**Programmable floor robot for primary schools**

**Who and why**
- Teachers of children aged 6 to 12 introduce programming without a screen.
- A child stores moves with four keys and starts them with a fifth. The robot then drives the list on a gridded mat.
- It is sold as a kit, which a teacher or an older pupil solders and screws together.

**Volume**
- 200 kits a year.

**What it must do**
- Drive 100 mm steps, forward and back, each in 2 s or less, and turn 90° on the spot.
- After ten moves, stand within 15 mm of the middle of the right square.
- Carry a paper costume of 30 g.
- Run for 3 hours of driving on one set of AA cells (IEC LR6), which schools stock.
- Take new firmware over USB, and accept a plug-in radio later.

**Size and mass**
- Fit a storage compartment 110 mm long, 100 mm wide and 100 mm high.
- Weigh no more than 350 g with cells.

**Use and abuse**
- Dry classrooms, 10 to 35 °C.
- A child may lean on the start key with 50 N. An ordinary press on any key must not tip the robot.
- It must survive a fall of 100 mm onto its side.
- One switch must stop the drive, even with USB plugged in.

**Building and service**
- A beginner's soldering iron and common hand tools must do.
- A teacher changes the cells with one tool, with no small loose parts and without taking off the wheels.

**Our shop and suppliers**
- We have a laser cutter, a small mill and lathe, filament and resin printers and an electronics bench. Outside firms do moulding, sheet metal, rubber, circuit boards and turned parts, and we buy from the usual catalogues.

## Design

**What the mat and the children ask**

A 100 mm step in 2 s needs 50 mm/s. At the limits of 350 g plus a 30 g costume the robot weighs 3.7 N. If a sliding support carries a quarter at a friction of 0.3, and the wheels roll at 0.04, the drag is 0.28 + 0.11 = 0.39 N. The hard loads come from people: 50 N on the start key and a fall onto one side.

**Choosing the layout**

| Question | Taken | Rejected | Why it loses |
|---|---|---|---|
| Measuring distance | geared steppers, steps counted | DC gearmotors with encoders | two sensors and a control loop more to build and tune |
| Wheel | 75 mm | 50 mm | at the motor's 15 rpm, 39 mm/s and 2.5 s a step |
| Motor cans, 8 mm off their shafts | ahead of the axle | behind it | everything behind moves back 16 mm; length grows from 96 to 112 mm |
| Cells | two by two, lying across | four in one row behind the motors | 58 mm of cells plus walls makes about 113 mm |
| Third support | ball | swivel wheel | it swings round on reversing and pushes the tail aside |

Two wheels stand 80 mm apart and the ball runs 48 mm behind the axle. The cells sit 26 mm behind the axle, which puts the centre of mass about 12 mm behind it. The ball therefore carries 12/48, a quarter of the weight.

**Steps, speed and torque**

The 28BYJ-48 is a 5 V stepper with a 63.68:1 gearbox.

- Resolution: 32 × 63.68 = 2038 steps a turn, or 235.6/2038 = 0.116 mm a step. A square takes about 865 steps, a quarter turn about 543.
- Speed: 15 rpm gives 59 mm/s, so a step takes 1.7 s.
- Torque needed: 0.39/2 × 37.5 = 7 mN m a wheel at the mass limit. Turning on the spot takes about 8, since the ball drags on a 48 mm arm and the wheels push on 40 mm.
- Torque available: 34 mN m rated, and about half of that at full speed with 4.1 V on the coils.

The wheel sits straight on the motor's shaft. The motor's own plain bearings carry it, so I add none. An O-ring of 63 × 3 mm, stretched by a tenth, is the tyre.

**Four cells, two rails**

Three cells would leave only 2.6 V on the coils after the diode and driver, so I take four, 6 V. Four phases at 4.1 V/50 Ω draw 0.33 A, and logic adds 0.05 A. About 1.2 Ah of usable charge at 0.4 A gives 3 hours.

A silicon diode feeds the motor rail, which USB can't reach, so the slide switch stops the drive with the cable in. A Schottky diode and a low-drop regulator feed the logic. A resettable fuse of 0.5 A guards both. Of the diodes, the regulator with its two capacitors and the resistors, the program draws only the holes.

All parts that the customer solders are leaded, for a beginner's iron. An Arduino Nano plugs into sockets and brings USB. A ULN2803 drives the coils, and a four-way socket waits for the radio.

**Keys that don't tip the robot**

The five lit keys stand in a cross, 15 mm apart, between axle and ball. The outer edge of a side key's lens lies 4.6 mm outside the line from wheel to ball. The weight acts 23 mm inside it, so tipping takes 2.7 × 23/4.6 = 13.5 N. A press takes 2.6 N.

Under 50 N on the start key, the board bends as a beam over 66 mm: 50 × 52 × 14/66 = 551 N mm, about 27 MPa through its holes. Seen from the side, the rear bosses, the post's wall and the ball stand nearly in one line, so most of the load runs down there, once the rear cross bar has carried it inward to the post.

**A frame that opens for new cells**

A 20 mm wide cradle fits between the two cans, which leave 22 mm. It forms the front wall and roof of the cell bay. An L-shaped post forms the rear wall and floor and carries the caster. Its tenon stands in the board bracket, and one captive screw holds its foot to a brass insert, since this thread is used again and again.

The cell holder is 58 mm long and reaches past the cradle on both sides. A separate yoke stops it from sliding into the wheels; as part of the cradle, it would spoil that piece's flat side for printing.

**Pieces and how they are made**

At 200 kits a year, seven shapes don't justify seven moulds. Filament printing needs no tools, but each piece should lie so that its main load runs along the layers. The caster cup can't, since its fingers must rise from the bed, so their strain is kept low. PETG stands the warmth of the motors better than PLA.

| Piece | Material | Process | What it asks of the shape |
|---|---|---|---|
| Wheel, 2 | PETG | printed, outer face down | one groove flank at 45° |
| Motor bracket | PETG | printed on its front | bars bend along the layers |
| Cell cradle | PETG | printed on its side | one profile, 20 wide |
| Holder stop | PETG | printed on its edge | corners lie in the layers |
| Caster post | PETG | printed on its side | wall, floor and tenon in one profile |
| Board bracket | PETG | printed flat | bosses upward |
| Caster cup | PETG | printed roof down | fingers rise free |
| Main board | FR4 | etched and drilled, two layers | leaded parts |
| Tyre; ball | NBR; glass | bought | groove; snap-in cup |
| Motors, cells, holder, electronics, screws | various | bought | standard faces |

All screws are M3 with socket heads, so one 2.5 mm key fits them all.

**Leads away from the wheels**

Each motor's five leads are cut to about 95 mm, cross under the front of the board and are tied to the bracket before they rise into the opposite socket. The two battery leads cross behind the cradle's roof under two ties. Less than 40 mm of them lies free before the first tie. That is too short for the 45 mm by which the model draws the holder back, since their ends are then 42 mm apart. A shorter draw that still lets the holder turn over, or longer leads, must be worked out.

**Building it and changing cells**

1. Screw the motors into their bracket.
2. Press the insert into the cradle, add the stop, and screw the cradle to the motor bracket.
3. Fit the board bracket, slide in the filled holder and tie the leads.
4. Fit the post with its cup and ball.
5. Solder the two long pin strips to the module, screw on the soldered board, push in the plugs and add the module.
6. Push on the wheels, tighten their set screws through the rim's notch, then stretch on the tyres.

For new cells, lay the robot on its back, undo the captive screw, lift off the post and draw the holder back.

**Check against the brief**

- 200 a year: no moulds needed, but 8 printed pieces a kit make 1600 a year, and their printer hours have to be worked out; not costed.
- Step in 2 s: met, 1.7 s at full speed, which leaves 0.3 s for starting and stopping.
- Turn on the spot: met, the wheels run in opposite senses for 543 steps.
- Within 15 mm after ten moves: to be tested, after trimming the two step counts.
- 30 g costume: met on new cells, about 17 mN m against 8; to be tested on tired ones.
- 3 hours: to be tested; the estimate has no margin. If the cells fall short, the coils must get less current, as far as the torque allows.
- USB and radio: USB is met by the module's socket. The radio has its socket too, but none is chosen yet; its current and height must suit the 0.1 A regulator and the compartment.
- 110 × 100 × 100 mm: met, 96.2 × 88.8 × 83.9 mm. The module's USB socket is the highest point. A module with all its pins fitted would reach 89.8 mm, and six of them would point up bare where a child's hand comes down. USB makes these six needless, so we buy the module with its pins loose and leave the six out; the customer has 30 more joints to solder. One pin of the jumper's strip still points up bare, 1.7 mm above the keys' lenses; before release a second jumper must cover it, which the model lacks.
- 350 g: met, about 275 g estimated.
- 10 to 35 °C: to be tested with warm motors. The fuse holds less than 0.5 A when warm, so its rating at 35 °C must be compared with the 0.4 A drawn.
- 50 N on the start key: the board is met, at 27 MPa against over 300 for FR4 in bending; the whole robot is to be tested.
- No tipping: met, 13.5 N at the worst lens edge.
- Side fall of 100 mm: to be tested. The full holder, 104 g, brings 0.10 J; with 1.4 mm of give that is 150 N on the stop, and 34 MPa in its bar against about 35 for the print. This is the weakest place worked out so far, and too close: before release the 3.5 mm bar must be thickened and the sum redone with its new stiffness. The motor cans stand less than 0.5 mm from it, so it can only grow higher up, leaning over them as its heels do. The thrust of the wheel on its motor's shaft has to be worked out too.
- Switch stops the drive: met, the motor rail lies behind it and out of USB's reach.
- Beginner's tools: met, an iron, cutters and one hex key. The plugs' contacts need a crimping tool as well, so we crimp them before packing, 12 a kit or 2400 a year for our bench.
- Cell change: one key and one captive screw; the wheels stay on. Not met until the battery leads' reach is settled.

Two points stay open. A fall from a table isn't covered; the schools must be asked whether the mat will lie on one. The marble pulls out at an estimated 15 N, far below the 90 N of the toy test, so the robot is unfit for children under three. Its box must warn of that and of the small ball, or the cup must hold the marble more firmly.

One thing I can't accept: the battery leads have no fuse before the board, and a pinched lead could burn someone. Before release the resettable fuse must move into the red lead, right at the cell holder. Its room beside the wheel has to be worked out, and so has the free lead behind it, which must let the holder be drawn back and turned over. The model doesn't have this change yet: its fuse is on the board.

design.py (build123d, millimetres) builds the pieces and their assembly, and ends with product, the parts list, where each made piece names the folder of its shop programs. Its other words: bodies: what moves as one, the first standing still; joins: how the copies of a body hold; joints: a tree, each at 0 in the pose drawn; flexible: thin and springy; couples: gears, screws, belts and cables; rolls: how it runs on the floor; cables: drawn only; order: each copy with the way it comes from, and how far; show: about six seconds of the product at work; along: threaded on before the wire is fixed; in_place: wound, tied or threaded where it sits; carries: the load of its use; yearly: how many are made in a year; spec: the ratings, loads, sizes and flows of such a product; drives: what moves each axis; tools: tool points with their payload. Part 1 of 2:

FILE: design.py
"""Singularis: a button-programmed floor robot. The axle lies on x = 0, the front is -x, the left wheel is at -y."""

import math

from build123d import *


UP = (Align.CENTER, Align.CENTER, Align.MIN)
DOWN = (Align.CENTER, Align.CENTER, Align.MAX)

# Shared sizes
PLAY = 0.3  # between a printed face and what it takes
LEAD_IN = 0.4
SCREW_D, SCREW_L, HEAD_D, HEAD_H, HEX_KEY = 3, 10, 5.5, 3, 2.5  # M3 socket screws throughout
CLEAR, PILOT, TIP_ROOM = 3.4, 2.5, 1
HEAD_ROOM = HEAD_D + 2 * PLAY
FLANGE_T = 3.6  # under a head, which leaves two diameters of thread in the plastic
NUT_AF, NUT_H = 5.5, 2.4  # ISO 4032 M3
SHORT_L = 8  # the hubs' set screws and the screw in the cradle's roof
INSERT_D, INSERT_L = 4, 6  # M3 heat-set insert
KEEPER_D, KEEPER_T = 5.6, 0.5  # retaining washer
RIB = 1  # height of the V rib that locates the board bracket on the cradle
FIT = 0.1  # a side, where one piece locates another

# Wheels
WHEEL_D, TRACK, CORD = 75, 80, 3
AXLE_Z = WHEEL_D / 2
TYRE_R = (WHEEL_D - CORD) / 2
WHEEL_W, WEB_T, TYRE_AT = 8, 4, 4.4  # from the outer face
FACE_R, LIP_R, RIM_R = 33.2, 35.8, 31
OPENINGS, OPENING_D, OPENING_CIRCLE = 5, 21, 39.5
HUB_D, HUB_H = 18, 10.8  # the set screw takes 0.15 N m; one turn more, and its head lands on the hub
SET_SCREW_AT, NUT_AT = 7, 2.8  # from the outer face; from the axis
HUB_PLAY = 0.2  # across shaft and nut; the set screw takes it up
KEY_WAY = 4.4  # notch in the rim for the hex key
SPOKE = {-1: -24, 1: 246}  # where each wheel's set screw points, from +x toward +z

# Geared stepper 28BYJ-48: shaft along z, front face on z = 0, can toward -y
CAN_D, CAN_H, CAN_WALL, CAN_OFFSET = 28, 19, 0.8, 8
EAR_PITCH, EAR_W, EAR_HOLE = 35, 7, 4.2
BUSH_D, BUSH_H = 9, 1.5
SHAFT_D, SHAFT_L, FLATS, FLATS_L = 5, 10, 3, 6
COVER_W, COVER_OUT, COVER_IN = 14.6, 17, 11.5
CRIMPS = (-48, -22, 24, 62, 118, 156, 202, 228)
MOTOR_Y = TRACK / 2 - SHAFT_L
STAGES = ((9, 32, 0.25), (11, 22, 0.3), (9, 26, 0.3), (10, 31, 0.3))  # pinion, wheel, module
FIRST_GEAR_ANGLE, THIRD_GEAR_ANGLE = -58, -32  # about the rotor; about the shaft
GEAR_FLOOR, GEAR_STEP, GEAR_T, GEAR_PIN, GEAR_PLAY, BACKLASH = -5.8, 1.2, 1, 0.8, 0.05, 0.06
PLATE_T, STATOR_BORE, CLAWS, JOURNAL_D = 0.6, 10, 8, 2.5
PHASE_H = (CAN_H - CAN_WALL + GEAR_FLOOR - PLATE_T) / 2
ROTOR_D = 9.5
LEAD_D, LEAD_PITCH, LEAD_AT = 1, 1.5, 15  # five leads, so far behind the front face

# Motor bracket
BAR_W, BAR_TOP = 10, 21  # the bars' outer faces lie BAR_TOP from the axle
EAR_SEAT = 1  # depth of the troughs that centre the motors' ears
SEAT_FLATS = 27  # across the blunted horns of the cans' seats
NOSE_H, NOSE_SCREWS = 29, 19
BRACKET_X = -CAN_OFFSET - BAR_W / 2

# Cell holder for 2 x 2 AA cells (IEC LR6), cells along y
HOLDER_X, HOLDER_Z = 26.3, 40.7
HOLDER_W, HOLDER_L, HOLDER_H, HOLDER_R, HOLDER_END = 31.5, 58, 22, 4, 1.5
CELL_D, CELL_L, PIP_D, PIP_H = 14.3, 50.3, 5.1, 1.2
CELL_X, CELL_Z, CELL_LIP, BED_D = 7.6, 7.4, 0.35, 14.7  # the beds take the largest LR6, 14.5 x 50.5
NOTCH_L, NOTCH_AT = 7, 4.5
CONTACT_T, STUD_H, RIVET_D, LEAD_HOLE_AT = 0.3, 0.7, 3.6, 1.5
SPRING_R, SPRING_WIRE, SPRING_TURNS = 4.4, 0.6, 3
CELLS = [(sx * CELL_X, sz * CELL_Z, -sx * sz) for sz in (1, -1) for sx in (1, -1)]  # x, z, and the end at which plus lies
BEDS = (2 * CELL_X, 2 * CELL_Z + BED_D - CELL_D, 2, 2)  # their grid; each cell lies on its bed's floor
CELL_PLUS = HOLDER_L / 2 - HOLDER_END - CONTACT_T - STUD_H

# Cell cradle: front wall and roof of the cell bay
CRADLE_W, ROOF_END = 20, 36  # the battery leads cross behind the roof
CRADLE_BOTTOM, CRADLE_TOP = AXLE_Z - NOSE_H / 2, AXLE_Z + BAR_TOP
BAY_FRONT, BAY_REAR = HOLDER_X - HOLDER_W / 2 - 2 * PLAY, HOLDER_X + HOLDER_W / 2
CELL_ROOM, RIDGE_AT = 0.4, 12.4  # round each cell; ridges between the cells, from the holder's middle
FRONT_SCREW_X, TOP_RIB_X, ROOF_FLANGE_T = 3, 14, 3  # the roof's screw ends inside the ridge, clear of the cells

# Holder stop: a yoke whose two cheeks keep the holder off the wheels
STOP_Z, STOP_H, STOP_T = 42.5, 12, 3.5
CHEEK_T, CHEEK_L = 2.8, 6.5  # the cheeks end short of the holder's rivets
HEEL_Y, HEEL_Z = 20, 40.5  # where the heel behind each cheek begins
STOP_KEY_W, STOP_KEY_H = 9, 3.5

# Caster post: rear wall and floor of the cell bay, which one screw frees for new cells
POST_REAR, POST_EDGE = 46.6, 1.4
TENON_T, TENON_H = 2.6, 4.6  # its top stands in the board bracket
FOOT_FRONT, FOOT_BOTTOM, FOOT_STEP = -2.4, AXLE_Z - BAR_TOP, 7
POST_SCREW_X, CUP_SCREW_X = 5.5, 43.8

# Caster
BALL_D, CASTER_X = 14, 48
CUP_D, CUP_BOTTOM, CUP_TOP, CUP_ROOF, CUP_EDGE = 21.4, 6.2, 24.4, 4.4, 0.7
CUP_BEVEL, CUP_FLANGE_T = 2.5, 4  # the bevel on its front clocks it on the post
BALL_PLAY, CUP_CATCH, LIP_Z, LIP_W = 0.2, 0.6, 3.4, 1.2  # the lip closes under the ball
FINGER_TIP, FINGER_ROOT, ROOT_R = 2.2, 2.9, 0.8  # flat inside, and thicker toward a rounded root, so that they bend evenly
GUARD_D, GUARD_ROOT_D, GUARD_Z, GUARD_ANGLE = 14.8, 13, 10.2, 30  # a rigid cone that takes knocks off the fingers
SLOT_W = 4.2

# Board bracket and board
BOARD_FRONT, BOARD_REAR, BOARD_W, BOARD_T, BOARD_HOLE = -30.5, 55.5, 51, 1.6, 3.2
BOSS_X, BOSS_Y, BOSS_D, BOSS_H = (-20.5, 45.5), 19.5, 7.5, 8.6
SPINE_W, SPINE_T, ARM_T = 16, FLANGE_T, 5.2
TIE_W, TIE_T, TIE_HEAD = 2.5, 1, (3.6, 4.7, 5)  # cable ties; the head's sizes along x, y and z
TIE_SLOT = (TIE_T + 2 * PLAY, TIE_W + 1)
LUG_X, LUG_W, LUG_Y, LUG_OUT = 38, 4.3, 12.8, 16.5  # the battery leads are tied under two lugs
BOARD_Z = CRADLE_TOP + BOSS_H
BOARD_TOP = BOARD_Z + BOARD_T
BOARD_SCREWS = [(BOSS_X[0], -BOSS_Y), (BOSS_X[1], -BOSS_Y), (BOSS_X[1], BOSS_Y)]

# Parts on the board
PITCH, PIN, TAIL = 2.54, 0.64, BOARD_T + 1  # leads are clipped 1 beyond the board
GRIP = 0.04
STRIP_W, STRIP_H, BAR_H, PIN_OUT = 2.5, 8.5, 2.5, 6
NANO_AT, NANO_W, NANO_L, NANO_WAYS, NANO_ROWS = (-6, -2), 17.8, 43.4, 15, 6 * PITCH
NANO_TOP = BAR_H + BOARD_T
MCU, MCU_AT, RESET_AT, LAMPS_Y, ICSP_Y = 7, (0.5, 0.5), (0.8, 7.5), 12.2, 7.5 * PITCH
RESONATOR_AT, CHIP_PARTS = (-3.9, 6.5), [(-3.5, 10), (3.6, 10), (-3.9, -14.7), (4.9, -19.4), (3.9, -13.8)]
USB_W, USB_L, USB_H, USB_Y = 7.5, 5.5, 2.6, -19.7  # USB micro-B
DRIVER_AT, DIP_WAYS, DIP_ROWS = (-20, NANO_AT[1]), 9, 3 * PITCH  # DIP-18
DIP_W, DIP_L, DIP_T, DIP_TOP, DIP_SOCKET_W, DIP_SOCKET_H = 6.35, 22.9, 3.3, 8, 10, 4.2
DIP_LEG_T, DIP_LEG_W, DIP_SHOULDER = 0.3, 0.5, 1.4
RADIO_AT, RADIO_WAYS = (-21.5, 17.2), 4
HEADER_AT, HEADER_WAYS, JUMPER_H = (6.8, -18.5), 3, 6
BUZZER_AT, BUZZER_D, BUZZER_H, BUZZER_PINS = (15.1, -19.2), 12, 8.5, 7.6
XH = dict(ways=5, pitch=2.5, length=14.9, width=5.75, height=7, mated=9.8)  # JST XH
PH = dict(ways=2, pitch=2, length=5.9, width=4.5, height=6, mated=8)  # JST PH
JST_WALL, JST_FLOOR = 0.7, 1.5
MOTOR_SOCKET_X, MOTOR_SOCKET_Y, BATTERY_SOCKET_AT = -27.7, 13.5, (10.5, 22)
SWITCH_AT, SWITCH_L, SWITCH_W, SWITCH_H, SWITCH_PITCH, SWITCH_LEGS = (53.3, 18.3), 8.6, 4.4, 4.4, 2, 8.2
LEVER_W, LEVER_H, LEVER_OUT, SWITCH_TRAVEL = 2.2, 2, 3, 2
PAD_X, PAD_PITCH = 31.5, 15  # the cross of keys
KEYS = {"red": (PAD_X - PAD_PITCH, 0, 0), "blue": (PAD_X, -PAD_PITCH, 0), "amber": (PAD_X + PAD_PITCH, 0, 0), "green": (PAD_X, PAD_PITCH, 0), "white": (PAD_X, 0, 90)}
BODY_W, BODY_H, COVER_T, PEG_D, PEG_PITCH = 12, 3.6, 0.3, 1.5, 7.8
STEM_D, SKIRT_D, PLUNGER_TOP, LENS_D, LENS_T, KEY_TRAVEL = 6.8, 9.2, 5.9, 7.2, 0.9, 0.3
KEY_LEGS, LAMP_LEGS = [(sx * 6.25, sy * 2.5) for sy in (1, -1) for sx in (-1, 1)], [(0, -6.6), (0, 6.6)]
FUSE_AT, FUSE_D, FUSE_T, DISC_PINS, DISC_LIFT = (19.2, 20.7), 7.4, 2.6, 5, 1.2
CAPACITOR_AT, CAPACITOR_D, CAPACITOR_T = (6.5, 18.5), 5, 2.2
BULK_AT = (MOTOR_SOCKET_X, 0)  # under the board
DIODE_AT, AXIAL_PINS = (23.6, 23.8), 3 * PITCH
LOGIC_DIODE_Y, INLET_CAPACITOR_Y, REGULATOR_Y, OUTLET_CAPACITOR_Y = -2, 1.5, 6.2, 11.6  # the 5 V supply lies under the module
BATTERY_LEAD_D = 1.3


def row(ways, pitch=PITCH, x=0):
    """Places of a row of pins along y."""
    return [(x, (k - (ways - 1) / 2) * pitch) for k in range(ways)]


def polar(radius, angle, about=(0, 0)):
    return about[0] + radius * math.cos(math.radians(angle)), about[1] + radius * math.sin(math.radians(angle))


def across(places):
    """The same row, along x."""
    return [(y, x) for x, y in places]


NANO_PINS = row(NANO_WAYS, x=-NANO_ROWS / 2)[::-1] + row(NANO_WAYS, x=NANO_ROWS / 2)
ICSP_PINS = [(x, ICSP_Y + y) for _, y in row(2) for _, x in row(3)]
DIP_PINS = row(DIP_WAYS, x=DIP_ROWS / 2) + row(DIP_WAYS, x=-DIP_ROWS / 2)[::-1]
RESISTORS = [(11.4, -8.4), (9.6, -11.5), (19.4, -11.5), *[(17.3, 13 + y) for _, y in row(4, 3.1)], (43.7, -13), (46.8, 9.2), (43.7, 12.3),
             *[(NANO_AT[0], -9 + y) for _, y in row(3, 3.3)]]  # three lie under the module
DISC_LEGS = across(row(2, DISC_PINS))
SPARE_PINS = [(x + PITCH, y) for x, y in NANO_PINS[20:]]  # free pads beside the module's rear row

# The board's holes: name, place, pins in the order of their numbers, drill
FOOTPRINTS = {
    "module": (NANO_AT, NANO_PINS, 1),
    "spare": (NANO_AT, SPARE_PINS, 1),
    "driver": (DRIVER_AT, DIP_PINS, 0.8),
    "radio": (RADIO_AT, row(RADIO_WAYS), 1),
    "header": (HEADER_AT, row(HEADER_WAYS), 1),
    "buzzer": (BUZZER_AT, across(row(2, BUZZER_PINS)), 0.9),
    "left socket": ((MOTOR_SOCKET_X, -MOTOR_SOCKET_Y), row(XH["ways"], XH["pitch"]), 1),
    "right socket": ((MOTOR_SOCKET_X, MOTOR_SOCKET_Y), row(XH["ways"], XH["pitch"]), 1),
    "battery": (BATTERY_SOCKET_AT, row(PH["ways"], PH["pitch"]), 1),
    "switch": (SWITCH_AT, row(3, SWITCH_PITCH), 0.9),
    "switch frame": (SWITCH_AT, row(2, SWITCH_LEGS), 1.3),
    "fuse": (FUSE_AT, DISC_LEGS, 0.8),
    "capacitor": (CAPACITOR_AT, row(2, DISC_PINS), 0.8),
    "bulk capacitor": (BULK_AT, row(2, DISC_PINS)[::-1], 0.8),
    "diode": (DIODE_AT, across(row(2, AXIAL_PINS)), 1.1),
    "logic diode": ((NANO_AT[0], LOGIC_DIODE_Y), across(row(2, AXIAL_PINS)), 1.1),
    "inlet capacitor": ((NANO_AT[0], INLET_CAPACITOR_Y), DISC_LEGS, 0.8),
    "regulator": ((NANO_AT[0], REGULATOR_Y), across(row(3))[::-1], 0.8),
    "outlet capacitor": ((NANO_AT[0], OUTLET_CAPACITOR_Y), across(row(2, 2))[::-1], 0.8),
    **{f"{colour} key": ((x, y), across(KEY_LEGS) if turn else KEY_LEGS, 1.2) for colour, (x, y, turn) in KEYS.items()},
    **{f"{colour} lamp": ((x, y), across(LAMP_LEGS) if turn else LAMP_LEGS, 0.9) for colour, (x, y, turn) in KEYS.items()},
    **{f"resistor {k}": (at, across(row(2, AXIAL_PINS)), 0.8) for k, at in enumerate(RESISTORS, 1)},
}


# ---------------------------------------------------------------- printed pieces

def make_wheel():
    """Outer face on z = 0; the set screw comes from +x."""
    groove = CORD / 2
    lip = math.sqrt(groove ** 2 - (TYRE_R - LIP_R) ** 2)
    shoulder = polar(groove, 135, (TYRE_R, TYRE_AT))
    inner_lip = shoulder[1] + LIP_R - shoulder[0]  # this flank rises at 45 degrees, so that it prints unsupported
    with BuildPart() as wheel:
        with BuildSketch(Plane.XZ):
            with BuildLine():
                Polyline((LIP_R, TYRE_AT - lip), (LIP_R, LIP_R - FACE_R), (FACE_R, 0), (0, 0), (0, HUB_H), (HUB_D / 2 - LEAD_IN, HUB_H), (HUB_D / 2, HUB_H - LEAD_IN), (HUB_D / 2, WEB_T),
                         (RIM_R, WEB_T), (RIM_R, WHEEL_W), (LIP_R - 1, WHEEL_W), (LIP_R, WHEEL_W - 1), (LIP_R, inner_lip), shoulder)
                ThreePointArc(shoulder, (TYRE_R - groove, TYRE_AT), (LIP_R, TYRE_AT - lip))
            make_face()
        revolve(axis=Axis.Z)
        with PolarLocations(OPENING_CIRCLE / 2, OPENINGS, start_angle=180 / OPENINGS):
            Cylinder(OPENING_D / 2, WHEEL_W, align=UP, mode=Mode.SUBTRACT)
        with BuildSketch(Plane.XY.offset(TYRE_AT)):  # takes the 28BYJ-48 shaft, 5 with flats 3 apart, down to its floor
            Circle((SHAFT_D + HUB_PLAY) / 2)
            Rectangle(FLATS + HUB_PLAY, HUB_D, mode=Mode.INTERSECT)
        extrude(amount=HUB_H, mode=Mode.SUBTRACT)
        with BuildSketch(Plane.XZ):  # a mouth for the round part of the shaft, which leads the flats in
            bore, flats_end = (SHAFT_D + HUB_PLAY) / 2, TYRE_AT + FLATS_L - HUB_PLAY
            Polygon((0, flats_end - LEAD_IN), (FLATS / 2, flats_end - LEAD_IN), (FLATS / 2 + LEAD_IN, flats_end), (bore, flats_end), (bore + LEAD_IN, HUB_H), (0, HUB_H), align=None)
        revolve(axis=Axis.Z, mode=Mode.SUBTRACT)
        with Locations((0, 0, TYRE_AT)):  # room for burrs under the shaft's end
            Hole(1, 0.9)
        with BuildSketch(Plane.YZ.offset(NUT_AT + NUT_H)):  # the nut drops in from the hub's end
            with Locations((0, SET_SCREW_AT)):
                RegularPolygon((NUT_AF + HUB_PLAY) / 2, 6, major_radius=False, rotation=30)
                Rectangle(NUT_AF + HUB_PLAY, HUB_H, align=(Align.CENTER, Align.MIN))
        extrude(amount=-NUT_H - PLAY, mode=Mode.SUBTRACT)
        with BuildSketch(Plane.YZ):
            with Locations((0, SET_SCREW_AT)):
                Circle(CLEAR / 2)
        extrude(amount=HUB_D, mode=Mode.SUBTRACT)
        with Locations((RIM_R + 2, 0, SET_SCREW_AT - HEX_KEY * 0.7)):
            Box(8, KEY_WAY, WHEEL_W, align=UP, mode=Mode.SUBTRACT)
    return wheel.part


def make_motor_bracket():
    """An H of two bars and a web. Origin on the line of the cans' centres."""
    ears, seat = MOTOR_Y - CAN_WALL, (CAN_D + PLAY) / 2
    web_w, trough = CRADLE_W + 2 * PLAY, EAR_W / 2 + FIT
    with BuildPart() as bracket:
        Box(BAR_W, 2 * (ears + EAR_SEAT), 2 * BAR_TOP)
        chamfer(bracket.edges().filter_by(Axis.Y), LEAD_IN)
        with BuildSketch():  # the ears of the 28BYJ-48 lie in troughs, which centre and clock it
            Polygon((-trough, ears), (trough, ears), (trough + EAR_SEAT, ears + EAR_SEAT), (-trough - EAR_SEAT, ears + EAR_SEAT), align=None)
            mirror(about=Plane.XZ)
        extrude(amount=BAR_TOP, both=True, mode=Mode.SUBTRACT)
        for side in (-1, 1):  # the cans slide into round seats
            with Locations(Plane((0, side * ears, 0), x_dir=(0, 0, 1), z_dir=(0, side, 0))):
                Cylinder(seat, ears - web_w / 2, align=DOWN, mode=Mode.SUBTRACT)
                Box(SEAT_FLATS, BAR_W, ears - web_w / 2, align=DOWN, mode=Mode.SUBTRACT)
                Cone(seat, seat + LEAD_IN, LEAD_IN, align=DOWN, mode=Mode.SUBTRACT)
                Cylinder(seat + LEAD_IN, EAR_SEAT, align=UP, mode=Mode.SUBTRACT)
                with GridLocations(EAR_PITCH, 1, 2, 1):
                    Hole(PILOT / 2, SCREW_L + TIP_ROOM)
        with Locations((FLANGE_T, 0, 0)):  # the cradle's nose seats between the bars
            Box(BAR_W, web_w, NOSE_H + 2 * PLAY, mode=Mode.SUBTRACT)
        with Locations(Plane.YZ):
            with GridLocations(1, NOSE_SCREWS, 1, 2):
                Hole(CLEAR / 2)
    return bracket.part


def cell_bay():
    """The room for the holder's waist and its cells, seen from the side. The holder lies on the floor, against the post; its end walls stay outside."""
    with BuildSketch(mode=Mode.PRIVATE) as bay:
        with Locations(((BAY_FRONT + BAY_REAR) / 2, HOLDER_Z + PLAY)):
            RectangleRounded(BAY_REAR - BAY_FRONT, HOLDER_H + 2 * PLAY, HOLDER_R)
        with Locations((HOLDER_X, HOLDER_Z + CELL_ROOM)):
            Rectangle(2 * CELL_X, 2 * RIDGE_AT)
        with Locations((HOLDER_X, HOLDER_Z + CELL_ROOM / 2)):
            with GridLocations(2 * CELL_X, 2 * CELL_Z + CELL_ROOM, 2, 2):
                Circle(CELL_D / 2 + CELL_ROOM)
    return bay.sketch


def stop_plan():
    """The holder stop from above: a bar, a wedge key in its middle and a cheek at each end."""
    back, key = BAY_FRONT - STOP_T, STOP_KEY_W / 2
    inner, tip = HOLDER_L / 2 + PLAY, BAY_FRONT + CHEEK_L
    half = [(back - STOP_KEY_H, key), (back, key + STOP_KEY_H), (back, inner + CHEEK_T), (tip, inner + CHEEK_T), (tip, inner), (BAY_FRONT, inner)]
    with BuildSketch(mode=Mode.PRIVATE) as plan:
        Polygon(*[(x, -y) for x, y in half], *half[::-1], align=None)
        fillet(plan.vertices().filter_by_position(Axis.X, BAY_FRONT - FIT, BAY_FRONT + FIT), HOLDER_END)
        chamfer(plan.vertices().group_by(Axis.X)[-1], 2 * LEAD_IN)
    return plan.sketch


def make_cradle():
    """Front wall and roof of the cell bay, with a nose for the motor bracket. Drawn in its place."""
    nose = BRACKET_X + FLANGE_T
    shoulder = BRACKET_X + BAR_W + PLAY
    nose_top = CRADLE_BOTTOM + NOSE_H
    with BuildPart() as cradle:
        with BuildSketch(Plane.XZ) as side:
            Polygon((nose, CRADLE_BOTTOM), (BAY_FRONT, CRADLE_BOTTOM), (BAY_FRONT, HOLDER_Z), (ROOF_END, HOLDER_Z), (ROOF_END, CRADLE_TOP),
                    (shoulder, CRADLE_TOP), (shoulder, nose_top), (nose, nose_top), align=None)
            chamfer(side.vertices().group_by(Axis.X)[0], 2 * LEAD_IN)
            chamfer(side.vertices().group_by(Axis.Y)[0].sort_by(Axis.X)[-1], LEAD_IN)
            with Locations((TOP_RIB_X, CRADLE_TOP)):
                RegularPolygon(RIB, 4)
            add(cell_bay(), mode=Mode.SUBTRACT)
        extrude(amount=CRADLE_W / 2, both=True)
        with BuildSketch(Plane.XY.offset(STOP_Z)):  # seat of the holder stop
            add(stop_plan())
        extrude(amount=STOP_H / 2 + FIT, both=True, mode=Mode.SUBTRACT)
        with Locations(Plane((BAY_FRONT - STOP_T - STOP_KEY_H, 0, STOP_Z), z_dir=(1, 0, 0))):
            Hole(PILOT / 2, SCREW_L - FLANGE_T + TIP_ROOM)
        with Locations(Plane((nose, 0, AXLE_Z), x_dir=(0, 0, 1), z_dir=(-1, 0, 0))):
            with GridLocations(NOSE_SCREWS, 1, 2, 1):
                Hole(PILOT / 2, SCREW_L - FLANGE_T + TIP_ROOM)
        with Locations((FRONT_SCREW_X, 0, CRADLE_TOP), (HOLDER_X, 0, CRADLE_TOP)):
            Hole(PILOT / 2, SCREW_L - SPINE_T + TIP_ROOM)
        with Locations(Plane((POST_SCREW_X, 0, CRADLE_BOTTOM), z_dir=(0, 0, -1))):
            Hole(INSERT_D / 2, SCREW_L - FLANGE_T + TIP_ROOM)
    return cradle.part


def make_holder_stop():
    """Drawn in its place, but with the middle of its bar on z = 0."""
    back, bar_top, top = BAY_FRONT - STOP_T, STOP_H / 2, HOLDER_Z + HOLDER_H / 2 - STOP_Z
    ramp, end = CRADLE_W / 2 + PLAY, HOLDER_L / 2 + PLAY + CHEEK_T
    with BuildPart() as stop:
        with BuildSketch(Plane.XY.offset(-bar_top)):
            add(stop_plan())
        extrude(amount=bar_top + top)
        with BuildSketch(Plane.YZ):  # beside the cradle the bar rises gently to the holder's top
            Polygon((-ramp, bar_top), (ramp, bar_top), (HEEL_Y, top), (-HEEL_Y, top), align=None)
        extrude(amount=BAY_FRONT, mode=Mode.SUBTRACT)
        for side in (-1, 1):  # a heel backs each corner, and leans over the motor's can
            with BuildSketch(Plane.XZ.offset(side * HEEL_Y)):
                Polygon((back, HEEL_Z - STOP_Z), (back, top), (back - STOP_KEY_H, top), (back - STOP_KEY_H, bar_top), align=None)
            extrude(amount=side * (end - HEEL_Y))
        with Locations(Plane((BAY_FRONT, 0, 0), z_dir=(1, 0, 0))):
            CounterBoreHole(CLEAR / 2, HEAD_ROOM / 2, STOP_T + STOP_KEY_H - FLANGE_T)
    return stop.part


def make_caster_post():
    """An L that closes the cell bay from below: a tenon at its top, a screw through its foot. Drawn in its place."""
    bevel = CASTER_X - CUP_D / 2 + CUP_BEVEL - FIT
    step, step_top, top = BAY_FRONT + FIT, CRADLE_BOTTOM + FOOT_STEP, CRADLE_TOP + TENON_H
    outside = [(BAY_FRONT, FOOT_BOTTOM), (bevel - CUP_BEVEL, CUP_TOP - CUP_BEVEL), (bevel, CUP_TOP), (POST_REAR, CUP_TOP)]
    with BuildPart() as post:
        with BuildSketch(Plane.XZ):
            Polygon((FOOT_FRONT, FOOT_BOTTOM), *outside, (POST_REAR, top), (POST_REAR - TENON_T, top), (POST_REAR - TENON_T, CRADLE_TOP), (BAY_REAR, CRADLE_TOP),
                    (BAY_REAR, HOLDER_Z), (HOLDER_X, step_top), (step + LEAD_IN, step_top), (step, step_top - LEAD_IN), (step, CRADLE_BOTTOM), (FOOT_FRONT, CRADLE_BOTTOM), align=None)
            add(cell_bay(), mode=Mode.SUBTRACT)
        extrude(amount=CRADLE_W / 2, both=True)
        flanks = post.faces().filter_by(Plane.XZ).edges().filter_by(GeomType.LINE)
        chamfer([e for e in flanks if any(math.dist((v.X, v.Z), corner) < FIT for v in e.vertices() for corner in outside)], POST_EDGE)
        chamfer(post.faces().sort_by(Axis.Z)[-1].edges(), LEAD_IN)
        with Locations(Plane((POST_SCREW_X, 0, FOOT_BOTTOM), z_dir=(0, 0, -1))):
            CounterBoreHole(CLEAR / 2, HEAD_ROOM / 2, CRADLE_BOTTOM - FOOT_BOTTOM - FLANGE_T)
        with Locations((POST_SCREW_X, 0, CRADLE_BOTTOM)):  # the washer that keeps the screw in the foot
            Hole(HEAD_ROOM / 2, KEEPER_T)
        with Locations(Plane((CUP_SCREW_X, 0, CUP_TOP), z_dir=(0, 0, -1))):
            Hole(PILOT / 2, SCREW_L - CUP_FLANGE_T + TIP_ROOM)
    return post.part


def make_board_bracket():
    """A spine with two cross bars and four bosses; its underside on z = 0."""
    with BuildPart() as bracket:
        with BuildSketch() as plan:
            with Locations((sum(BOSS_X) / 2, 0)):
                Rectangle(BOSS_X[1] - BOSS_X[0], SPINE_W)
            with Locations(*[(x, 0) for x in BOSS_X]):
                SlotCenterToCenter(2 * BOSS_Y, BOSS_D, rotation=90)
            with Locations((LUG_X - LUG_W / 2, 0)):
                Rectangle(BOSS_X[1] - LUG_X + LUG_W / 2, 2 * LUG_OUT, align=(Align.MIN, Align.CENTER))
            fillet([v for v in plan.vertices() if abs(abs(v.Y) - SPINE_W / 2) < 0.01], 2)
        extrude(amount=SPINE_T)
        with BuildSketch():
            with Locations(*[(x, 0) for x in BOSS_X]):
                SlotCenterToCenter(2 * BOSS_Y, BOSS_D, rotation=90)
        extrude(amount=ARM_T)
        with Locations(*[(x, side * BOSS_Y) for x in BOSS_X for side in (-1, 1)]):
            Cylinder(BOSS_D / 2, BOSS_H, align=UP)
        with Locations(*[(x, y, BOSS_H) for x, y in BOARD_SCREWS]):
            Hole(PILOT / 2)
        with Locations((RADIO_AT[0], BOSS_Y, BOSS_H)):  # the fourth boss only bears, and clears the radio socket's pins
            Box(2.4, 2 * BOSS_D, 2.2, align=DOWN, mode=Mode.SUBTRACT)
        with Locations((FRONT_SCREW_X, 0, SPINE_T)):
            Hole(CLEAR / 2)
        with Locations((HOLDER_X, 0, SPINE_T)):
            CounterBoreHole(CLEAR / 2, HEAD_ROOM / 2, SPINE_T - ROOF_FLANGE_T)
        with Locations((POST_REAR - TENON_T / 2, 0)):  # mortise of the caster post
            Box(TENON_T + PLAY, CRADLE_W + PLAY, ARM_T, align=UP, mode=Mode.SUBTRACT)
        with Locations((BOSS_X[0] + BOSS_D / 2, 0), *[(LUG_X + LUG_W / 2, side * LUG_Y) for side in (-1, 1)]):  # slots for the three ties
            Box(*TIE_SLOT, ARM_T, align=(Align.MIN, Align.CENTER, Align.MIN), mode=Mode.SUBTRACT)
        with BuildSketch(Plane.XZ):
            with Locations((TOP_RIB_X, 0)):
                RegularPolygon(RIB + PLAY, 4)
        extrude(amount=SPINE_W, both=True, mode=Mode.SUBTRACT)
    return bracket.part


def make_caster_cup():
    """Origin on the floor under the ball, which runs on the flat top of the guard cone."""
    ball, outer, roof = BALL_D / 2, CUP_D / 2, CUP_TOP - CUP_ROOF
    seat, lip, flat = ball + BALL_PLAY, ball - CUP_CATCH, outer - FINGER_TIP
    catch_z, flat_z = ball - math.sqrt(seat ** 2 - lip ** 2), ball + flat - seat
    cone = [((ball + FIT) / math.cos(math.radians(GUARD_ANGLE)) - (z - ball) * math.tan(math.radians(GUARD_ANGLE)), z) for z in (BALL_D, GUARD_Z)]
    with BuildPart(mode=Mode.PRIVATE) as room:  # between the fingers' flats
        for z, thickness in ((flat_z, FINGER_TIP), (roof, FINGER_ROOT)):
            with BuildSketch(Plane.XY.offset(z)):
                Rectangle(CUP_D - 2 * thickness, CUP_D - 2 * thickness, rotation=45)
        loft(ruled=True)
        fillet(room.edges().group_by(Axis.Z)[-1], ROOT_R)
    with BuildPart() as cup:
        with BuildSketch(Plane.XZ):
            with BuildLine():
                Polyline((lip, catch_z), (lip, LIP_Z), (lip + LIP_W, LIP_Z), (outer, CUP_BOTTOM), (outer, CUP_TOP - CUP_EDGE), (outer - CUP_EDGE, CUP_TOP), (0, CUP_TOP), (0, flat_z), (flat, flat_z), (seat, ball))
                RadiusArc((seat, ball), (lip, catch_z), seat)
            make_face()
        revolve(axis=Axis.Z)
        add(room.part, mode=Mode.SUBTRACT)
        with BuildSketch(Plane.XZ):  # the guard
            Polygon((0, roof), (0, BALL_D), *cone, (GUARD_D / 2, GUARD_Z), (GUARD_ROOT_D / 2, roof), align=None)
        revolve(axis=Axis.Z)
        with PolarLocations(outer, 4):  # four springy fingers; the ball shows through the slots
            Box(CUP_D - GUARD_D, SLOT_W, roof, align=UP, mode=Mode.SUBTRACT)
            Box(CUP_D, SLOT_W, BALL_D, align=UP, mode=Mode.SUBTRACT)
        with BuildSketch(Plane.XY.offset(GUARD_Z)):  # room for the screw's head
            with Locations((CUP_SCREW_X - CASTER_X, 0)):
                Circle(HEAD_ROOM / 2)
                Rectangle(HEAD_ROOM / 2, HEAD_ROOM, align=(Align.MAX, Align.CENTER))
        extrude(amount=CUP_TOP - CUP_FLANGE_T - GUARD_Z, mode=Mode.SUBTRACT)
        with Locations((CUP_SCREW_X - CASTER_X, 0, CUP_TOP)):
            Hole(CLEAR / 2, CUP_FLANGE_T)
        with BuildSketch(Plane.XZ):
            with Locations((-outer, CUP_TOP)):
                RegularPolygon(CUP_BEVEL, 4)
        extrude(amount=CUP_D, both=True, mode=Mode.SUBTRACT)
    return cup.part


def make_board():
    with BuildPart() as board:
        with BuildSketch():
            with Locations(((BOARD_FRONT + BOARD_REAR) / 2, 0)):
                Rectangle(BOARD_REAR - BOARD_FRONT, BOARD_W)
            with Locations(*BOARD_SCREWS):
                Circle(BOARD_HOLE / 2, mode=Mode.SUBTRACT)
            for drill in sorted({d for _, _, d in FOOTPRINTS.values()}):
                with Locations(*[(at[0] + x, at[1] + y) for at, pins, d in FOOTPRINTS.values() if d == drill for x, y in pins]):
                    Circle(drill / 2, mode=Mode.SUBTRACT)
        extrude(amount=BOARD_T)
    return board.part


# ---------------------------------------------------------------- standard parts

def make_screw(length=SCREW_L):
    with BuildPart() as screw:
        Cylinder(SCREW_D / 2, length, align=DOWN)
        Cylinder(HEAD_D / 2, HEAD_H, align=UP)
        chamfer(screw.edges().group_by(Axis.Z)[0] + screw.edges().group_by(Axis.Z)[-1], 0.3)
        with BuildSketch(Plane.XY.offset(HEAD_H)):
            RegularPolygon(HEX_KEY / 2, 6, major_radius=False)
        extrude(amount=-1.65, mode=Mode.SUBTRACT)
    return screw.part


def make_hub_screw():
    return make_screw(SHORT_L)


def make_roof_screw():
    return make_screw(SHORT_L)


def make_post_screw():
    return make_screw()


def make_insert():
    with BuildPart() as insert:
        Cylinder(INSERT_D / 2, INSERT_L, align=DOWN)
        Hole(SCREW_D / 2)
    return insert.part


def make_screw_keeper():
    with BuildPart() as keeper:
        Cylinder(KEEPER_D / 2, KEEPER_T, align=UP)
        Hole(SCREW_D / 2)
    return keeper.part


def make_nut():
    with BuildPart() as nut:
        with BuildSketch():
            RegularPolygon(NUT_AF / 2, 6, major_radius=False)
            Circle(SCREW_D / 2, mode=Mode.SUBTRACT)
        extrude(amount=NUT_H)
    return nut.part


def make_tyre():
    with BuildPart() as tyre:
        Torus(TYRE_R, CORD / 2)
    return tyre.part


def make_ball():
    with BuildPart() as ball:
        Sphere(BALL_D / 2)
    return ball.part


def closed_tie(width, height, bundle):
    """A tie drawn tight round a bar and the leads under it. Origin in the middle of the bar's underside; the head is at -x."""
    with BuildPart() as tie:
        with BuildSketch(Plane.XZ):
            with Locations((0, (height - bundle) / 2)):
                RectangleRounded(width + 2 * TIE_T, height + bundle + 2 * TIE_T, TIE_T)
                Rectangle(width, height + bundle, mode=Mode.SUBTRACT)
        extrude(amount=TIE_W / 2, both=True)
        with Locations((-width / 2, 0, -bundle - TIE_T)):
            Box(*TIE_HEAD, align=(Align.MAX, Align.CENTER, Align.MIN))
    return tie.part


def make_cable_tie():
    """Round the front cross bar and two layers of motor leads"""
    return closed_tie(BOSS_D, ARM_T, 2 * LEAD_D + PLAY)


def make_battery_tie():
    """Round a lug and the two battery leads"""
    return closed_tie(LUG_W, SPINE_T, BATTERY_LEAD_D + FIT)


# ---------------------------------------------------------------- the geared stepper

def gear_axes():
    """Rotor, three compound gears and shaft, each at its centre distance from the one before."""
    gaps = [(pinion + wheel) * module / 2 for pinion, wheel, module in STAGES]
    rotor, shaft = (0, -CAN_OFFSET), (0, 0)
    first, third = polar(gaps[0], FIRST_GEAR_ANGLE, rotor), polar(gaps[3], THIRD_GEAR_ANGLE, shaft)
    span = math.dist(first, third)
    corner = math.degrees(math.acos((gaps[1] ** 2 + span ** 2 - gaps[2] ** 2) / (2 * gaps[1] * span)))
    return [rotor, first, polar(gaps[1], bearing(first, third) - corner, first), third, shaft]


def bearing(a, b):
    return math.degrees(math.atan2(b[1] - a[1], b[0] - a[0]))


def gear_turns(shaft_turn):
    """How far each of the five is turned, so that all teeth mesh."""
    turns = [shaft_turn]
    for k in (3, 2, 1, 0):
        pinion, wheel, _ = STAGES[k]
        line = bearing(GEAR_AXES[k + 1], GEAR_AXES[k])
        turns.insert(0, line + 180 + 180 / pinion - (turns[0] - line) * wheel / pinion)
    return turns


GEAR_AXES = gear_axes()
GEAR_LEVELS = [GEAR_FLOOR + 2 * GEAR_PLAY + k * GEAR_STEP for k in range(len(STAGES))]
CAN_AT, CAN_BORE = (0, -CAN_OFFSET), CAN_D / 2 - CAN_WALL


def toothed(teeth, module):
    """Outline of an involute gear of 20 degrees, with a tooth on +x."""
    pitch = teeth * module / 2
    base, root, tip = pitch * math.cos(math.radians(20)), pitch - 1.25 * module, pitch + 0.9 * module
    involute = lambda r: math.tan(a := math.acos(min(base / r, 1))) - a
    half = lambda r: math.degrees((math.pi * module / 2 - BACKLASH) / (2 * pitch) + involute(pitch) - involute(r))
    radii = (root, pitch, tip)
    with BuildSketch(mode=Mode.PRIVATE) as outline:
        Polygon(*[polar(r, 360 * k / teeth + side * half(r)) for k in range(teeth) for side in (-1, 1) for r in radii[::-side]], align=None)
    return outline.sketch


def room_for_cover():
    """The can and its plates are cut away where the lead cover sits."""
    with BuildSketch(mode=Mode.PRIVATE) as room:
        with Locations((0, -CAN_OFFSET - (COVER_IN + COVER_OUT) / 2)):
            Rectangle(COVER_W, COVER_OUT - COVER_IN)
    return room.sketch


def make_motor_can():
    with BuildPart() as can:
        with Locations((*CAN_AT, -CAN_WALL)):
            Cylinder(CAN_D / 2, CAN_H - CAN_WALL, align=DOWN)
            fillet(can.edges().group_by(Axis.Z)[0], CAN_WALL)
            Cylinder(CAN_BORE, CAN_H - 2 * CAN_WALL, align=DOWN, mode=Mode.SUBTRACT)
        with BuildSketch(Plane.XY.offset(1 - CAN_H)):
            add(room_for_cover())
        extrude(amount=CAN_H, mode=Mode.SUBTRACT)
        with Locations((*CAN_AT, CAN_WALL - CAN_H)):  # the rotor's pin and its shoulder
            Cylinder(GEAR_PIN / 2, CAN_H - 2 * CAN_WALL, align=UP)
            Cylinder(GEAR_PIN, PLATE_T, align=UP)
    return can.part


def make_motor_front_plate():
    with BuildPart() as plate:
        with BuildSketch():
            with Locations(CAN_AT):
                Circle(CAN_D / 2)
                SlotCenterToCenter(EAR_PITCH, EAR_W)
                with GridLocations(EAR_PITCH, 1, 2, 1):
                    Circle(EAR_HOLE / 2, mode=Mode.SUBTRACT)
            add(room_for_cover(), mode=Mode.SUBTRACT)
        extrude(amount=-CAN_WALL)
        with Locations(*[Location((*polar(CAN_D / 2 - 1, angle, CAN_AT), 0), angle) for angle in CRIMPS]):
            Box(1.4, 2.6, 0.4, align=UP)
        Cylinder(BUSH_D / 2, BUSH_H, align=UP)
        Hole(SHAFT_D / 2 + GEAR_PLAY)
    return plate.part


def make_motor_gear_plate():
    with BuildPart() as plate:
        with BuildSketch(Plane.XY.offset(GEAR_FLOOR)):
            with Locations(CAN_AT):
                Circle(CAN_BORE)
                Circle(1.6, mode=Mode.SUBTRACT)
            Circle(JOURNAL_D / 2 + GEAR_PLAY, mode=Mode.SUBTRACT)
            add(room_for_cover(), mode=Mode.SUBTRACT)
        extrude(amount=-PLATE_T)
        for at, level in zip(GEAR_AXES[1:4], GEAR_LEVELS):  # each gear stands on the shoulder of its pin
            with Locations((*at, GEAR_FLOOR)):
                Cylinder(GEAR_PIN / 2, -GEAR_FLOOR - CAN_WALL, align=UP)
                Cylinder(GEAR_PIN * 0.75, level - GEAR_FLOOR - GEAR_PLAY, align=UP)
    return plate.part


def make_motor_poles():
    """Four claw-pole plates, two to a phase; the phases are a quarter of a pole pitch apart."""
    reach, pole = PHASE_H - 2 * PLATE_T, 360 / CLAWS
    with BuildPart(mode=Mode.PRIVATE) as crown:
        for k in range(CLAWS):
            with BuildSketch(Plane.YZ.rotated((0, 0, k * pole))):
                Trapezoid(2.2, reach + PLATE_T, 81, align=(Align.CENTER, Align.MIN))
            extrude(amount=STATOR_BORE)
        Cylinder(STATOR_BORE / 2 + PLATE_T, PHASE_H, align=UP, mode=Mode.INTERSECT)
        Cylinder(CAN_BORE, PLATE_T, align=UP)
        Hole(STATOR_BORE / 2)
    with BuildPart() as poles:
        for phase in (0, 1):
            foot = CAN_WALL - CAN_H + phase * PHASE_H
            with Locations(Pos(*CAN_AT, foot) * Rot(Z=phase * pole / 4), Pos(*CAN_AT, foot + PHASE_H) * Rot(Z=phase * pole / 4 + pole / 2) * Rot(X=180)):
                add(crown.part)
        with BuildSketch():
            add(room_for_cover())
        extrude(amount=-CAN_H, mode=Mode.SUBTRACT)
    return poles.part


def make_motor_coils():
    with BuildPart() as coils:
        with Locations(*[(*CAN_AT, CAN_WALL - CAN_H + PLATE_T + phase * PHASE_H) for phase in (0, 1)]):
            Cylinder(COVER_IN - 0.5, PHASE_H - 2 * PLATE_T, align=UP)
            Hole(STATOR_BORE / 2 + PLATE_T + 0.1, PHASE_H)
    return coils.part


def make_motor_cover():
    with BuildPart() as cover:
        with BuildSketch(Plane.XY.offset(1 - CAN_H)) as plan:
            add(room_for_cover())
            fillet(plan.vertices().group_by(Axis.Y)[0], 1)
        extrude(amount=CAN_H - 1)
        with Locations(Plane((0, -CAN_OFFSET - COVER_OUT, -LEAD_AT), x_dir=(1, 0, 0), z_dir=(0, -1, 0))):  # the leads' way out
            Box(XH["ways"] * LEAD_PITCH + 0.5, LEAD_D + 0.6, 2, align=DOWN, mode=Mode.SUBTRACT)
    return cover.part


def make_motor_rotor():
    foot = CAN_WALL - CAN_H + PLATE_T + GEAR_PLAY
    with BuildPart() as rotor:
        with Locations((0, 0, foot)):
            Cylinder(ROTOR_D / 2, 2 * (PHASE_H - PLATE_T), align=UP)
            Cylinder(1.4, GEAR_FLOOR - foot, align=UP)
        with BuildSketch(Plane.XY.offset(GEAR_FLOOR)):
            add(toothed(STAGES[0][0], STAGES[0][2]))
        extrude(amount=GEAR_STEP)
        Hole(GEAR_PIN / 2 + GEAR_PLAY, CAN_H)
    return rotor.part


def compound_gear(k):
    """The wheel of stage k with the pinion of the next."""
    with BuildPart() as gear:
        with BuildSketch(Plane.XY.offset(GEAR_LEVELS[k])):
            add(toothed(*STAGES[k][1:]))
        extrude(amount=GEAR_T)
        with BuildSketch(Plane.XY.offset(GEAR_LEVELS[k] + GEAR_T)):
            add(toothed(STAGES[k + 1][0], STAGES[k + 1][2]))
        extrude(amount=GEAR_STEP + GEAR_PLAY)
        with Locations((0, 0, GEAR_LEVELS[k])):
            Cylinder(0.9, -GEAR_LEVELS[k] - CAN_WALL - GEAR_PLAY, align=UP)
        Hole(GEAR_PIN / 2 + GEAR_PLAY, CAN_H)
    return gear.part


def make_motor_first_gear():
    return compound_gear(0)


def make_motor_second_gear():
    return compound_gear(1)


def make_motor_third_gear():
    return compound_gear(2)


def make_motor_shaft():
    top = -CAN_WALL - GEAR_PLAY
    with BuildPart() as shaft:
        with Locations((0, 0, top)):
            Cylinder(SHAFT_D / 2, SHAFT_L - top, align=UP)
        chamfer(shaft.edges().group_by(Axis.Z)[-1], 0.3)
        with Locations(*[(side * (FLATS + SHAFT_D) / 2, 0, SHAFT_L) for side in (-1, 1)]):
            Box(SHAFT_D, SHAFT_D, FLATS_L, align=DOWN, mode=Mode.SUBTRACT)
        with BuildSketch(Plane.XY.offset(GEAR_LEVELS[3])):
            add(toothed(*STAGES[3][1:]))
        extrude(amount=top - GEAR_LEVELS[3])
        with Locations((0, 0, top)):
            Cylinder(JOURNAL_D / 2, top - GEAR_FLOOR + PLATE_T - GEAR_PLAY, align=DOWN)
            Cylinder(JOURNAL_D / 2 + 0.4, top - GEAR_FLOOR - GEAR_PLAY, align=DOWN)
    return shaft.part


# ---------------------------------------------------------------- cell holder and cells

def end_wall(x, z, end):
    """On the inside of an end wall, pointing at the cells."""
    return Location(Plane((x, end * (HOLDER_L / 2 - HOLDER_END), z), x_dir=(1, 0, 0), z_dir=(0, -end, 0)))


def make_holder():
    inside = HOLDER_L - 2 * HOLDER_END
    with BuildPart() as holder:
        with BuildSketch(Plane.XZ):
            RectangleRounded(HOLDER_W, HOLDER_H, HOLDER_R)
        extrude(amount=HOLDER_L / 2, both=True)
        fillet(holder.faces().filter_by(Plane.XZ).edges(), HOLDER_END - 0.1)
        with BuildSketch(Plane.XZ):  # four beds, with a lip over each cell
            with GridLocations(*BEDS):
                Circle(BED_D / 2)
            with GridLocations(1, 2 * CELL_Z + CELL_D, 1, 2):
                Rectangle(2 * (CELL_X + CELL_D / 2 - CELL_LIP), CELL_D + 4)
        extrude(amount=inside / 2, both=True, mode=Mode.SUBTRACT)
        with BuildSketch(Plane.YZ):  # notches free the lips from the end walls
            with GridLocations(inside - NOTCH_L, 2 * NOTCH_AT + HOLDER_H, 2, 2):
                RectangleRounded(NOTCH_L, HOLDER_H, 1.5)
        extrude(amount=HOLDER_W, both=True, mode=Mode.SUBTRACT)
        with GridLocations(1, inside - CONTACT_T, 1, 2):  # room for the links
            Box(2 * CELL_X + 4, CONTACT_T, 2 * CELL_Z + 4, mode=Mode.SUBTRACT)
        with Locations(Plane.XZ):
            with Locations(*[(x, z) for x, z, _ in CELLS]):
                Hole(1)
        with Locations(Plane.XZ.offset(HOLDER_L / 2)):  # the leads' holes
            with GridLocations(1, 2 * LEAD_HOLE_AT, 1, 2):
                Hole(BATTERY_LEAD_D / 2 + 0.2, HOLDER_END)
    return holder.part


def make_holder_contacts():
    """Rivets, studs and links, which put the four cells in series."""
    with BuildPart() as contacts:
        for x, z, plus in CELLS:
            for end in (-1, 1):
                with Locations(end_wall(x, z, end)):
                    Cylinder(1, HOLDER_END, align=DOWN)
                    with Locations((0, 0, -HOLDER_END)):
                        Cylinder(RIVET_D / 2, CONTACT_T, align=DOWN)
                        Cylinder(0.7, 1.2, mode=Mode.SUBTRACT)
                    Cylinder(3 if end == plus else SPRING_R + 0.4, CONTACT_T, align=UP)
                    if end == plus:
                        Cylinder(RIVET_D / 2, CONTACT_T + STUD_H, align=UP)
        with Locations(*[end_wall(0, z, 1) for z in (-CELL_Z, CELL_Z)]):
            Box(2 * CELL_X, 2, CONTACT_T, align=UP)
        with Locations(end_wall(-CELL_X, 0, -1)):
            Box(2, 2 * CELL_Z, CONTACT_T, align=UP)
        for pole in (-1, 1):  # solder tags of the two leads
            with BuildSketch(Plane(end_wall(0, 0, -1))):
                SlotCenterPoint((CELL_X / 2, pole * (LEAD_HOLE_AT + CELL_Z) / 2), (CELL_X, pole * CELL_Z), 1.6)
            extrude(amount=CONTACT_T, dir=(0, 1, 0))
    return contacts.part


def make_holder_spring():
    height = HOLDER_L / 2 - HOLDER_END - CONTACT_T - (CELL_L - CELL_PLUS) - SPRING_WIRE / 2
    coil = Pos(Z=CONTACT_T + SPRING_WIRE / 2) * Helix(pitch=height / SPRING_TURNS, height=height, radius=SPRING_R, cone_angle=-35)
    with BuildPart() as spring:
        with BuildSketch(Plane(coil @ 0, z_dir=coil % 0)):
            Circle(SPRING_WIRE / 2)
        quarters = 4 * SPRING_TURNS
        sweep(path=Wire([coil.trim(k / quarters, (k + 1) / quarters) for k in range(quarters)]), is_frenet=True)
    return spring.part


def make_cell():
    with BuildPart() as cell:
        Cylinder(CELL_D / 2, CELL_L - PIP_H, align=UP)
        chamfer(cell.edges().filter_by(GeomType.CIRCLE), 0.45)
        Cylinder(PIP_D / 2, CELL_L, align=UP)
    return cell.part


# ---------------------------------------------------------------- parts on the board; each stands on z = 0

def tails(places, side, top=0):
    """Square solder pins through the board."""
    with BuildPart(mode=Mode.PRIVATE) as pins:
        with Locations(*[(x, y, -TAIL) for x, y in places]):
            Box(side, side, TAIL + top, align=UP)
    return pins.part


def socket_strip(ways):
    with BuildPart() as strip:
        Box(STRIP_W, ways * PITCH, STRIP_H, align=UP)
        with Locations(*[(x, y, STRIP_H) for x, y in row(ways)]):
            Box(PIN - GRIP, PIN - GRIP, STRIP_H, align=DOWN, mode=Mode.SUBTRACT)  # for header pins, 0.64 square
            Cone(PIN / 4, 0.9, 0.6, align=DOWN, mode=Mode.SUBTRACT)
    return strip.part


def make_module_socket():
    return socket_strip(NANO_WAYS)


def make_module_socket_pins():
    return tails(row(NANO_WAYS), PIN, STRIP_H - PIN_OUT)


def make_radio_socket():
    return socket_strip(RADIO_WAYS)

def make_radio_socket_pins():
    return tails(row(RADIO_WAYS), PIN, STRIP_H - PIN_OUT)


def make_module():
    """The Arduino Nano's board; z = 0 is the top of its sockets."""
    with BuildPart() as module:
        with BuildSketch(Plane.XY.offset(BAR_H)):
            RectangleRounded(NANO_W, NANO_L, 1.2)
            with GridLocations(NANO_ROWS, (NANO_WAYS + 1) * PITCH, 2, 2):
                Circle(0.8, mode=Mode.SUBTRACT)
            with Locations(*NANO_PINS, *ICSP_PINS):
                Circle(0.5, mode=Mode.SUBTRACT)
        extrude(amount=BOARD_T)
    return module.part


def make_module_chips():
    """Controller, reset key, pin bars, and underneath the USB bridge and the regulator."""
    with BuildPart() as chips:
        with BuildSketch(mode=Mode.PRIVATE) as bead:  # the bars are nicked between their pins
            Rectangle(STRIP_W, PITCH)
            chamfer(bead.vertices(), 0.3)
            Rectangle(PIN, PIN, mode=Mode.SUBTRACT)
        with BuildSketch():
            with Locations(*NANO_PINS):
                add(bead.sketch)
        extrude(amount=BAR_H)
        with Locations((*MCU_AT, NANO_TOP)):
            Box(MCU, MCU, 1.2, align=UP)
        with Locations((*RESET_AT, NANO_TOP + 1.4)):
            Cylinder(1, 1, align=UP)
        with Locations((1.5, USB_Y + 5.5, NANO_TOP), (4.6, USB_Y + 3.5, NANO_TOP)):
            Box(1.6, 2.8, 1, align=UP)
        with Locations((0, -9, BAR_H)):
            Box(3.9, 9.9, 1.6, align=DOWN)
        with Locations((0, 11, BAR_H)):
            Box(6.5, 3.5, 1.6, align=DOWN)
    return chips.part


def make_module_pins():
    """Pins with their solder, the controller's leads, the reset key's frame, resonator, chip parts and the USB socket."""
    with BuildPart() as pins:
        with Locations(*[(x, y, -PIN_OUT) for x, y in NANO_PINS]):
            Box(PIN, PIN, PIN_OUT + NANO_TOP + 1.4, align=UP)
        with Locations(*[(x, y, NANO_TOP) for x, y in NANO_PINS]):
            Cone(0.9, 0.5, 0.9, align=UP)
        with Locations((*MCU_AT, NANO_TOP)):
            with PolarLocations(MCU / 2 + 0.5, 4):
                with GridLocations(1, 0.8, 1, 8):
                    Box(1, 0.4, 0.6, align=UP)
        with Locations((*RESET_AT, NANO_TOP)):
            Box(4.2, 3.2, 1.4, align=UP)
        with Locations((*RESONATOR_AT, NANO_TOP)):
            Box(3.2, 1.3, 0.9, align=UP)
        with Locations(*[(x, y, NANO_TOP) for x, y in CHIP_PARTS]):
            Box(1.6, 0.8, 0.6, align=UP)
        with BuildSketch(Plane((0, USB_Y, NANO_TOP + USB_H / 2), x_dir=(1, 0, 0), z_dir=(0, -1, 0))) as shell:
            Rectangle(USB_W, USB_H)
            chamfer(shell.vertices().group_by(Axis.Y)[0], 0.9)
            fillet(shell.vertices().group_by(Axis.Y)[-1], 0.5)
        extrude(amount=USB_L / 2, both=True)
        with BuildSketch(Plane((0, USB_Y - USB_L / 2, NANO_TOP + USB_H / 2), x_dir=(1, 0, 0), z_dir=(0, -1, 0))) as mouth:
            Rectangle(6.9, 1.85)
            chamfer(mouth.vertices().group_by(Axis.Y)[0], 0.75)
            with Locations((0, 0.3)):
                Rectangle(5, 0.6, mode=Mode.SUBTRACT)
        extrude(amount=1 - USB_L, mode=Mode.SUBTRACT)
        with Locations((0, USB_Y, NANO_TOP + USB_H)):
            with GridLocations(4.6, 1, 2, 1):
                Box(0.8, 1, 1, mode=Mode.SUBTRACT)
    return pins.part


def make_module_lamps():
    with BuildPart() as lamps:
        with Locations((0, LAMPS_Y, NANO_TOP)):
            with GridLocations(2, 1, 4, 1):
                Box(1.25, 2, 0.8, align=UP)
    return lamps.part


def make_driver_socket():
    with BuildPart() as socket:
        Box(DIP_SOCKET_W, DIP_L, DIP_SOCKET_H, align=UP)
        with Locations((0, 0, DIP_SOCKET_H)):
            Box(4.6, DIP_L, 1.2, align=DOWN, mode=Mode.SUBTRACT)
            with Locations(*DIP_PINS):
                Box(DIP_LEG_T - GRIP, DIP_LEG_W - GRIP, 3.2, align=DOWN, mode=Mode.SUBTRACT)
        add(make_driver_socket_pins(), mode=Mode.SUBTRACT)
        with GridLocations(1, 10, 1, 2):
            Box(4, 8, DIP_SOCKET_H, align=UP, mode=Mode.SUBTRACT)
    return socket.part


def make_driver_socket_pins():
    return tails(DIP_PINS, 0.5, 0.8)


def make_driver():
    with BuildPart() as chip:
        with Locations((0, 0, DIP_TOP)):
            Box(DIP_W, DIP_L, DIP_T, align=DOWN)
        chamfer(chip.faces().sort_by(Axis.Z)[-1].edges(), 0.3)
        with Locations((0, -DIP_L / 2 + 0.6, DIP_TOP)):  # marks pin 1
            Hole(1, 0.7)
    return chip.part


def make_driver_legs():
    knee = DIP_TOP - DIP_T / 2
    with BuildPart() as legs:
        with Locations(*[(x, y, knee) for x, y in DIP_PINS]):
            Box(DIP_LEG_T, DIP_SHOULDER, knee - DIP_SOCKET_H, align=DOWN)
            Box(DIP_LEG_T, DIP_LEG_W, knee - DIP_SOCKET_H + 3, align=DOWN)
        with Locations(*[(math.copysign(DIP_W + DIP_ROWS, x) / 4, y, knee) for x, y in DIP_PINS]):
            Box((DIP_ROWS - DIP_W) / 2, DIP_SHOULDER, DIP_LEG_T, align=DOWN)
    return legs.part


def make_header():
    with BuildPart() as bar:
        with Locations(*row(HEADER_WAYS)):
            Box(STRIP_W, PITCH, BAR_H, align=UP)
            Box(PIN, PIN, BAR_H, align=UP, mode=Mode.SUBTRACT)
    return bar.part


def make_header_pin():
    return tails([(0, 0)], PIN, BAR_H + PIN_OUT)


def make_jumper():
    with BuildPart() as jumper:
        Box(STRIP_W, 2 * PITCH, JUMPER_H, align=UP)
        chamfer(jumper.edges().filter_by(Axis.Z), 0.2)
        with Locations(*row(2)):
            Box(PIN - GRIP, PIN - GRIP, JUMPER_H, align=UP, mode=Mode.SUBTRACT)
        with Locations((0, 0, JUMPER_H)):
            Box(1.3, 3.8, 1, align=DOWN, mode=Mode.SUBTRACT)
    return jumper.part


def make_buzzer():
    with BuildPart() as buzzer:
        Cylinder(BUZZER_D / 2, BUZZER_H, align=UP)
        fillet(buzzer.edges().group_by(Axis.Z)[-1], 0.5)
        with Locations((0, 0, BUZZER_H)):
            Hole(1, 2)
        add(make_buzzer_pins(), mode=Mode.SUBTRACT)
    return buzzer.part


def make_buzzer_pins():
    return tails(FOOTPRINTS["buzzer"][1], 0.55, 2)


def dipped_disc(diameter, thickness):
    """A lacquered disc on two legs, which stand along x."""
    centre = diameter / 2 + DISC_LIFT
    with BuildPart() as disc:
        with Locations(Plane.XZ * Pos(0, centre)):
            Cylinder(diameter / 2, thickness)
        fillet(disc.edges().filter_by(GeomType.CIRCLE), 0.45 * thickness)
        with Locations(*DISC_LEGS):
            Cone(0.55, 0.75, centre, align=UP)
        add(disc_leads(), mode=Mode.SUBTRACT)
    return disc.part


def disc_leads():
    return tails(DISC_LEGS, 0.5, 2)


def make_fuse():
    return dipped_disc(FUSE_D, FUSE_T)


def make_capacitor():
    return dipped_disc(CAPACITOR_D, CAPACITOR_T)


def make_bulk_capacitor():
    return dipped_disc(CAPACITOR_D, FUSE_T)


def jst_socket(ways, pitch, length, width, height, mated):
    """A shrouded header; two slots in its +x wall key the plug."""
    with BuildPart() as socket:
        Box(width, length, height, align=UP)
        with Locations((0, 0, JST_FLOOR)):
            Box(width - 2 * JST_WALL, length - 2 * JST_WALL, height, align=UP, mode=Mode.SUBTRACT)
        chamfer(socket.faces().sort_by(Axis.Z)[-1].inner_wires()[0].edges(), 0.3)
        with Locations(*[(width / 2, y, JST_FLOOR + 1) for _, y in row(2, (ways - 1) * pitch)]):
            Box(3 * JST_WALL, 1.1, height, align=UP, mode=Mode.SUBTRACT)
        with Locations(*row(ways, pitch)):
            Box(PIN, PIN, JST_FLOOR, align=UP, mode=Mode.SUBTRACT)
    return socket.part


def jst_plug(ways, pitch, length, width, height, mated):
    gap = 2 * JST_WALL + 0.1
    with BuildPart() as plug:
        with Locations((0, 0, JST_FLOOR)):
            Box(width - gap, length - gap, mated - JST_FLOOR, align=UP)
        chamfer(plug.edges().group_by(Axis.Z)[0], 0.3)
        with Locations((0, 0, mated)):  # a rim for the fingernails
            Box(width - gap, length - 0.2, 0.8, align=DOWN)
        with Locations(*[((width - gap) / 2, y, JST_FLOOR + 1.2) for _, y in row(2, (ways - 1) * pitch)]):
            Box(2 * JST_WALL, 0.9, height - JST_FLOOR - 1.2, align=UP)
        with Locations(*row(ways, pitch)):
            Box(PIN - GRIP, PIN - GRIP, height - 1, align=UP, mode=Mode.SUBTRACT)
        with Locations(*[(x, y, mated) for x, y in row(ways, pitch)]):
            Box(2, pitch - 0.5, 1.5, align=DOWN, mode=Mode.SUBTRACT)
    return plug.part


def make_motor_socket():
    return jst_socket(**XH)


def make_motor_socket_pins():
    return tails(row(XH["ways"], XH["pitch"]), PIN, XH["height"] - 1.2)
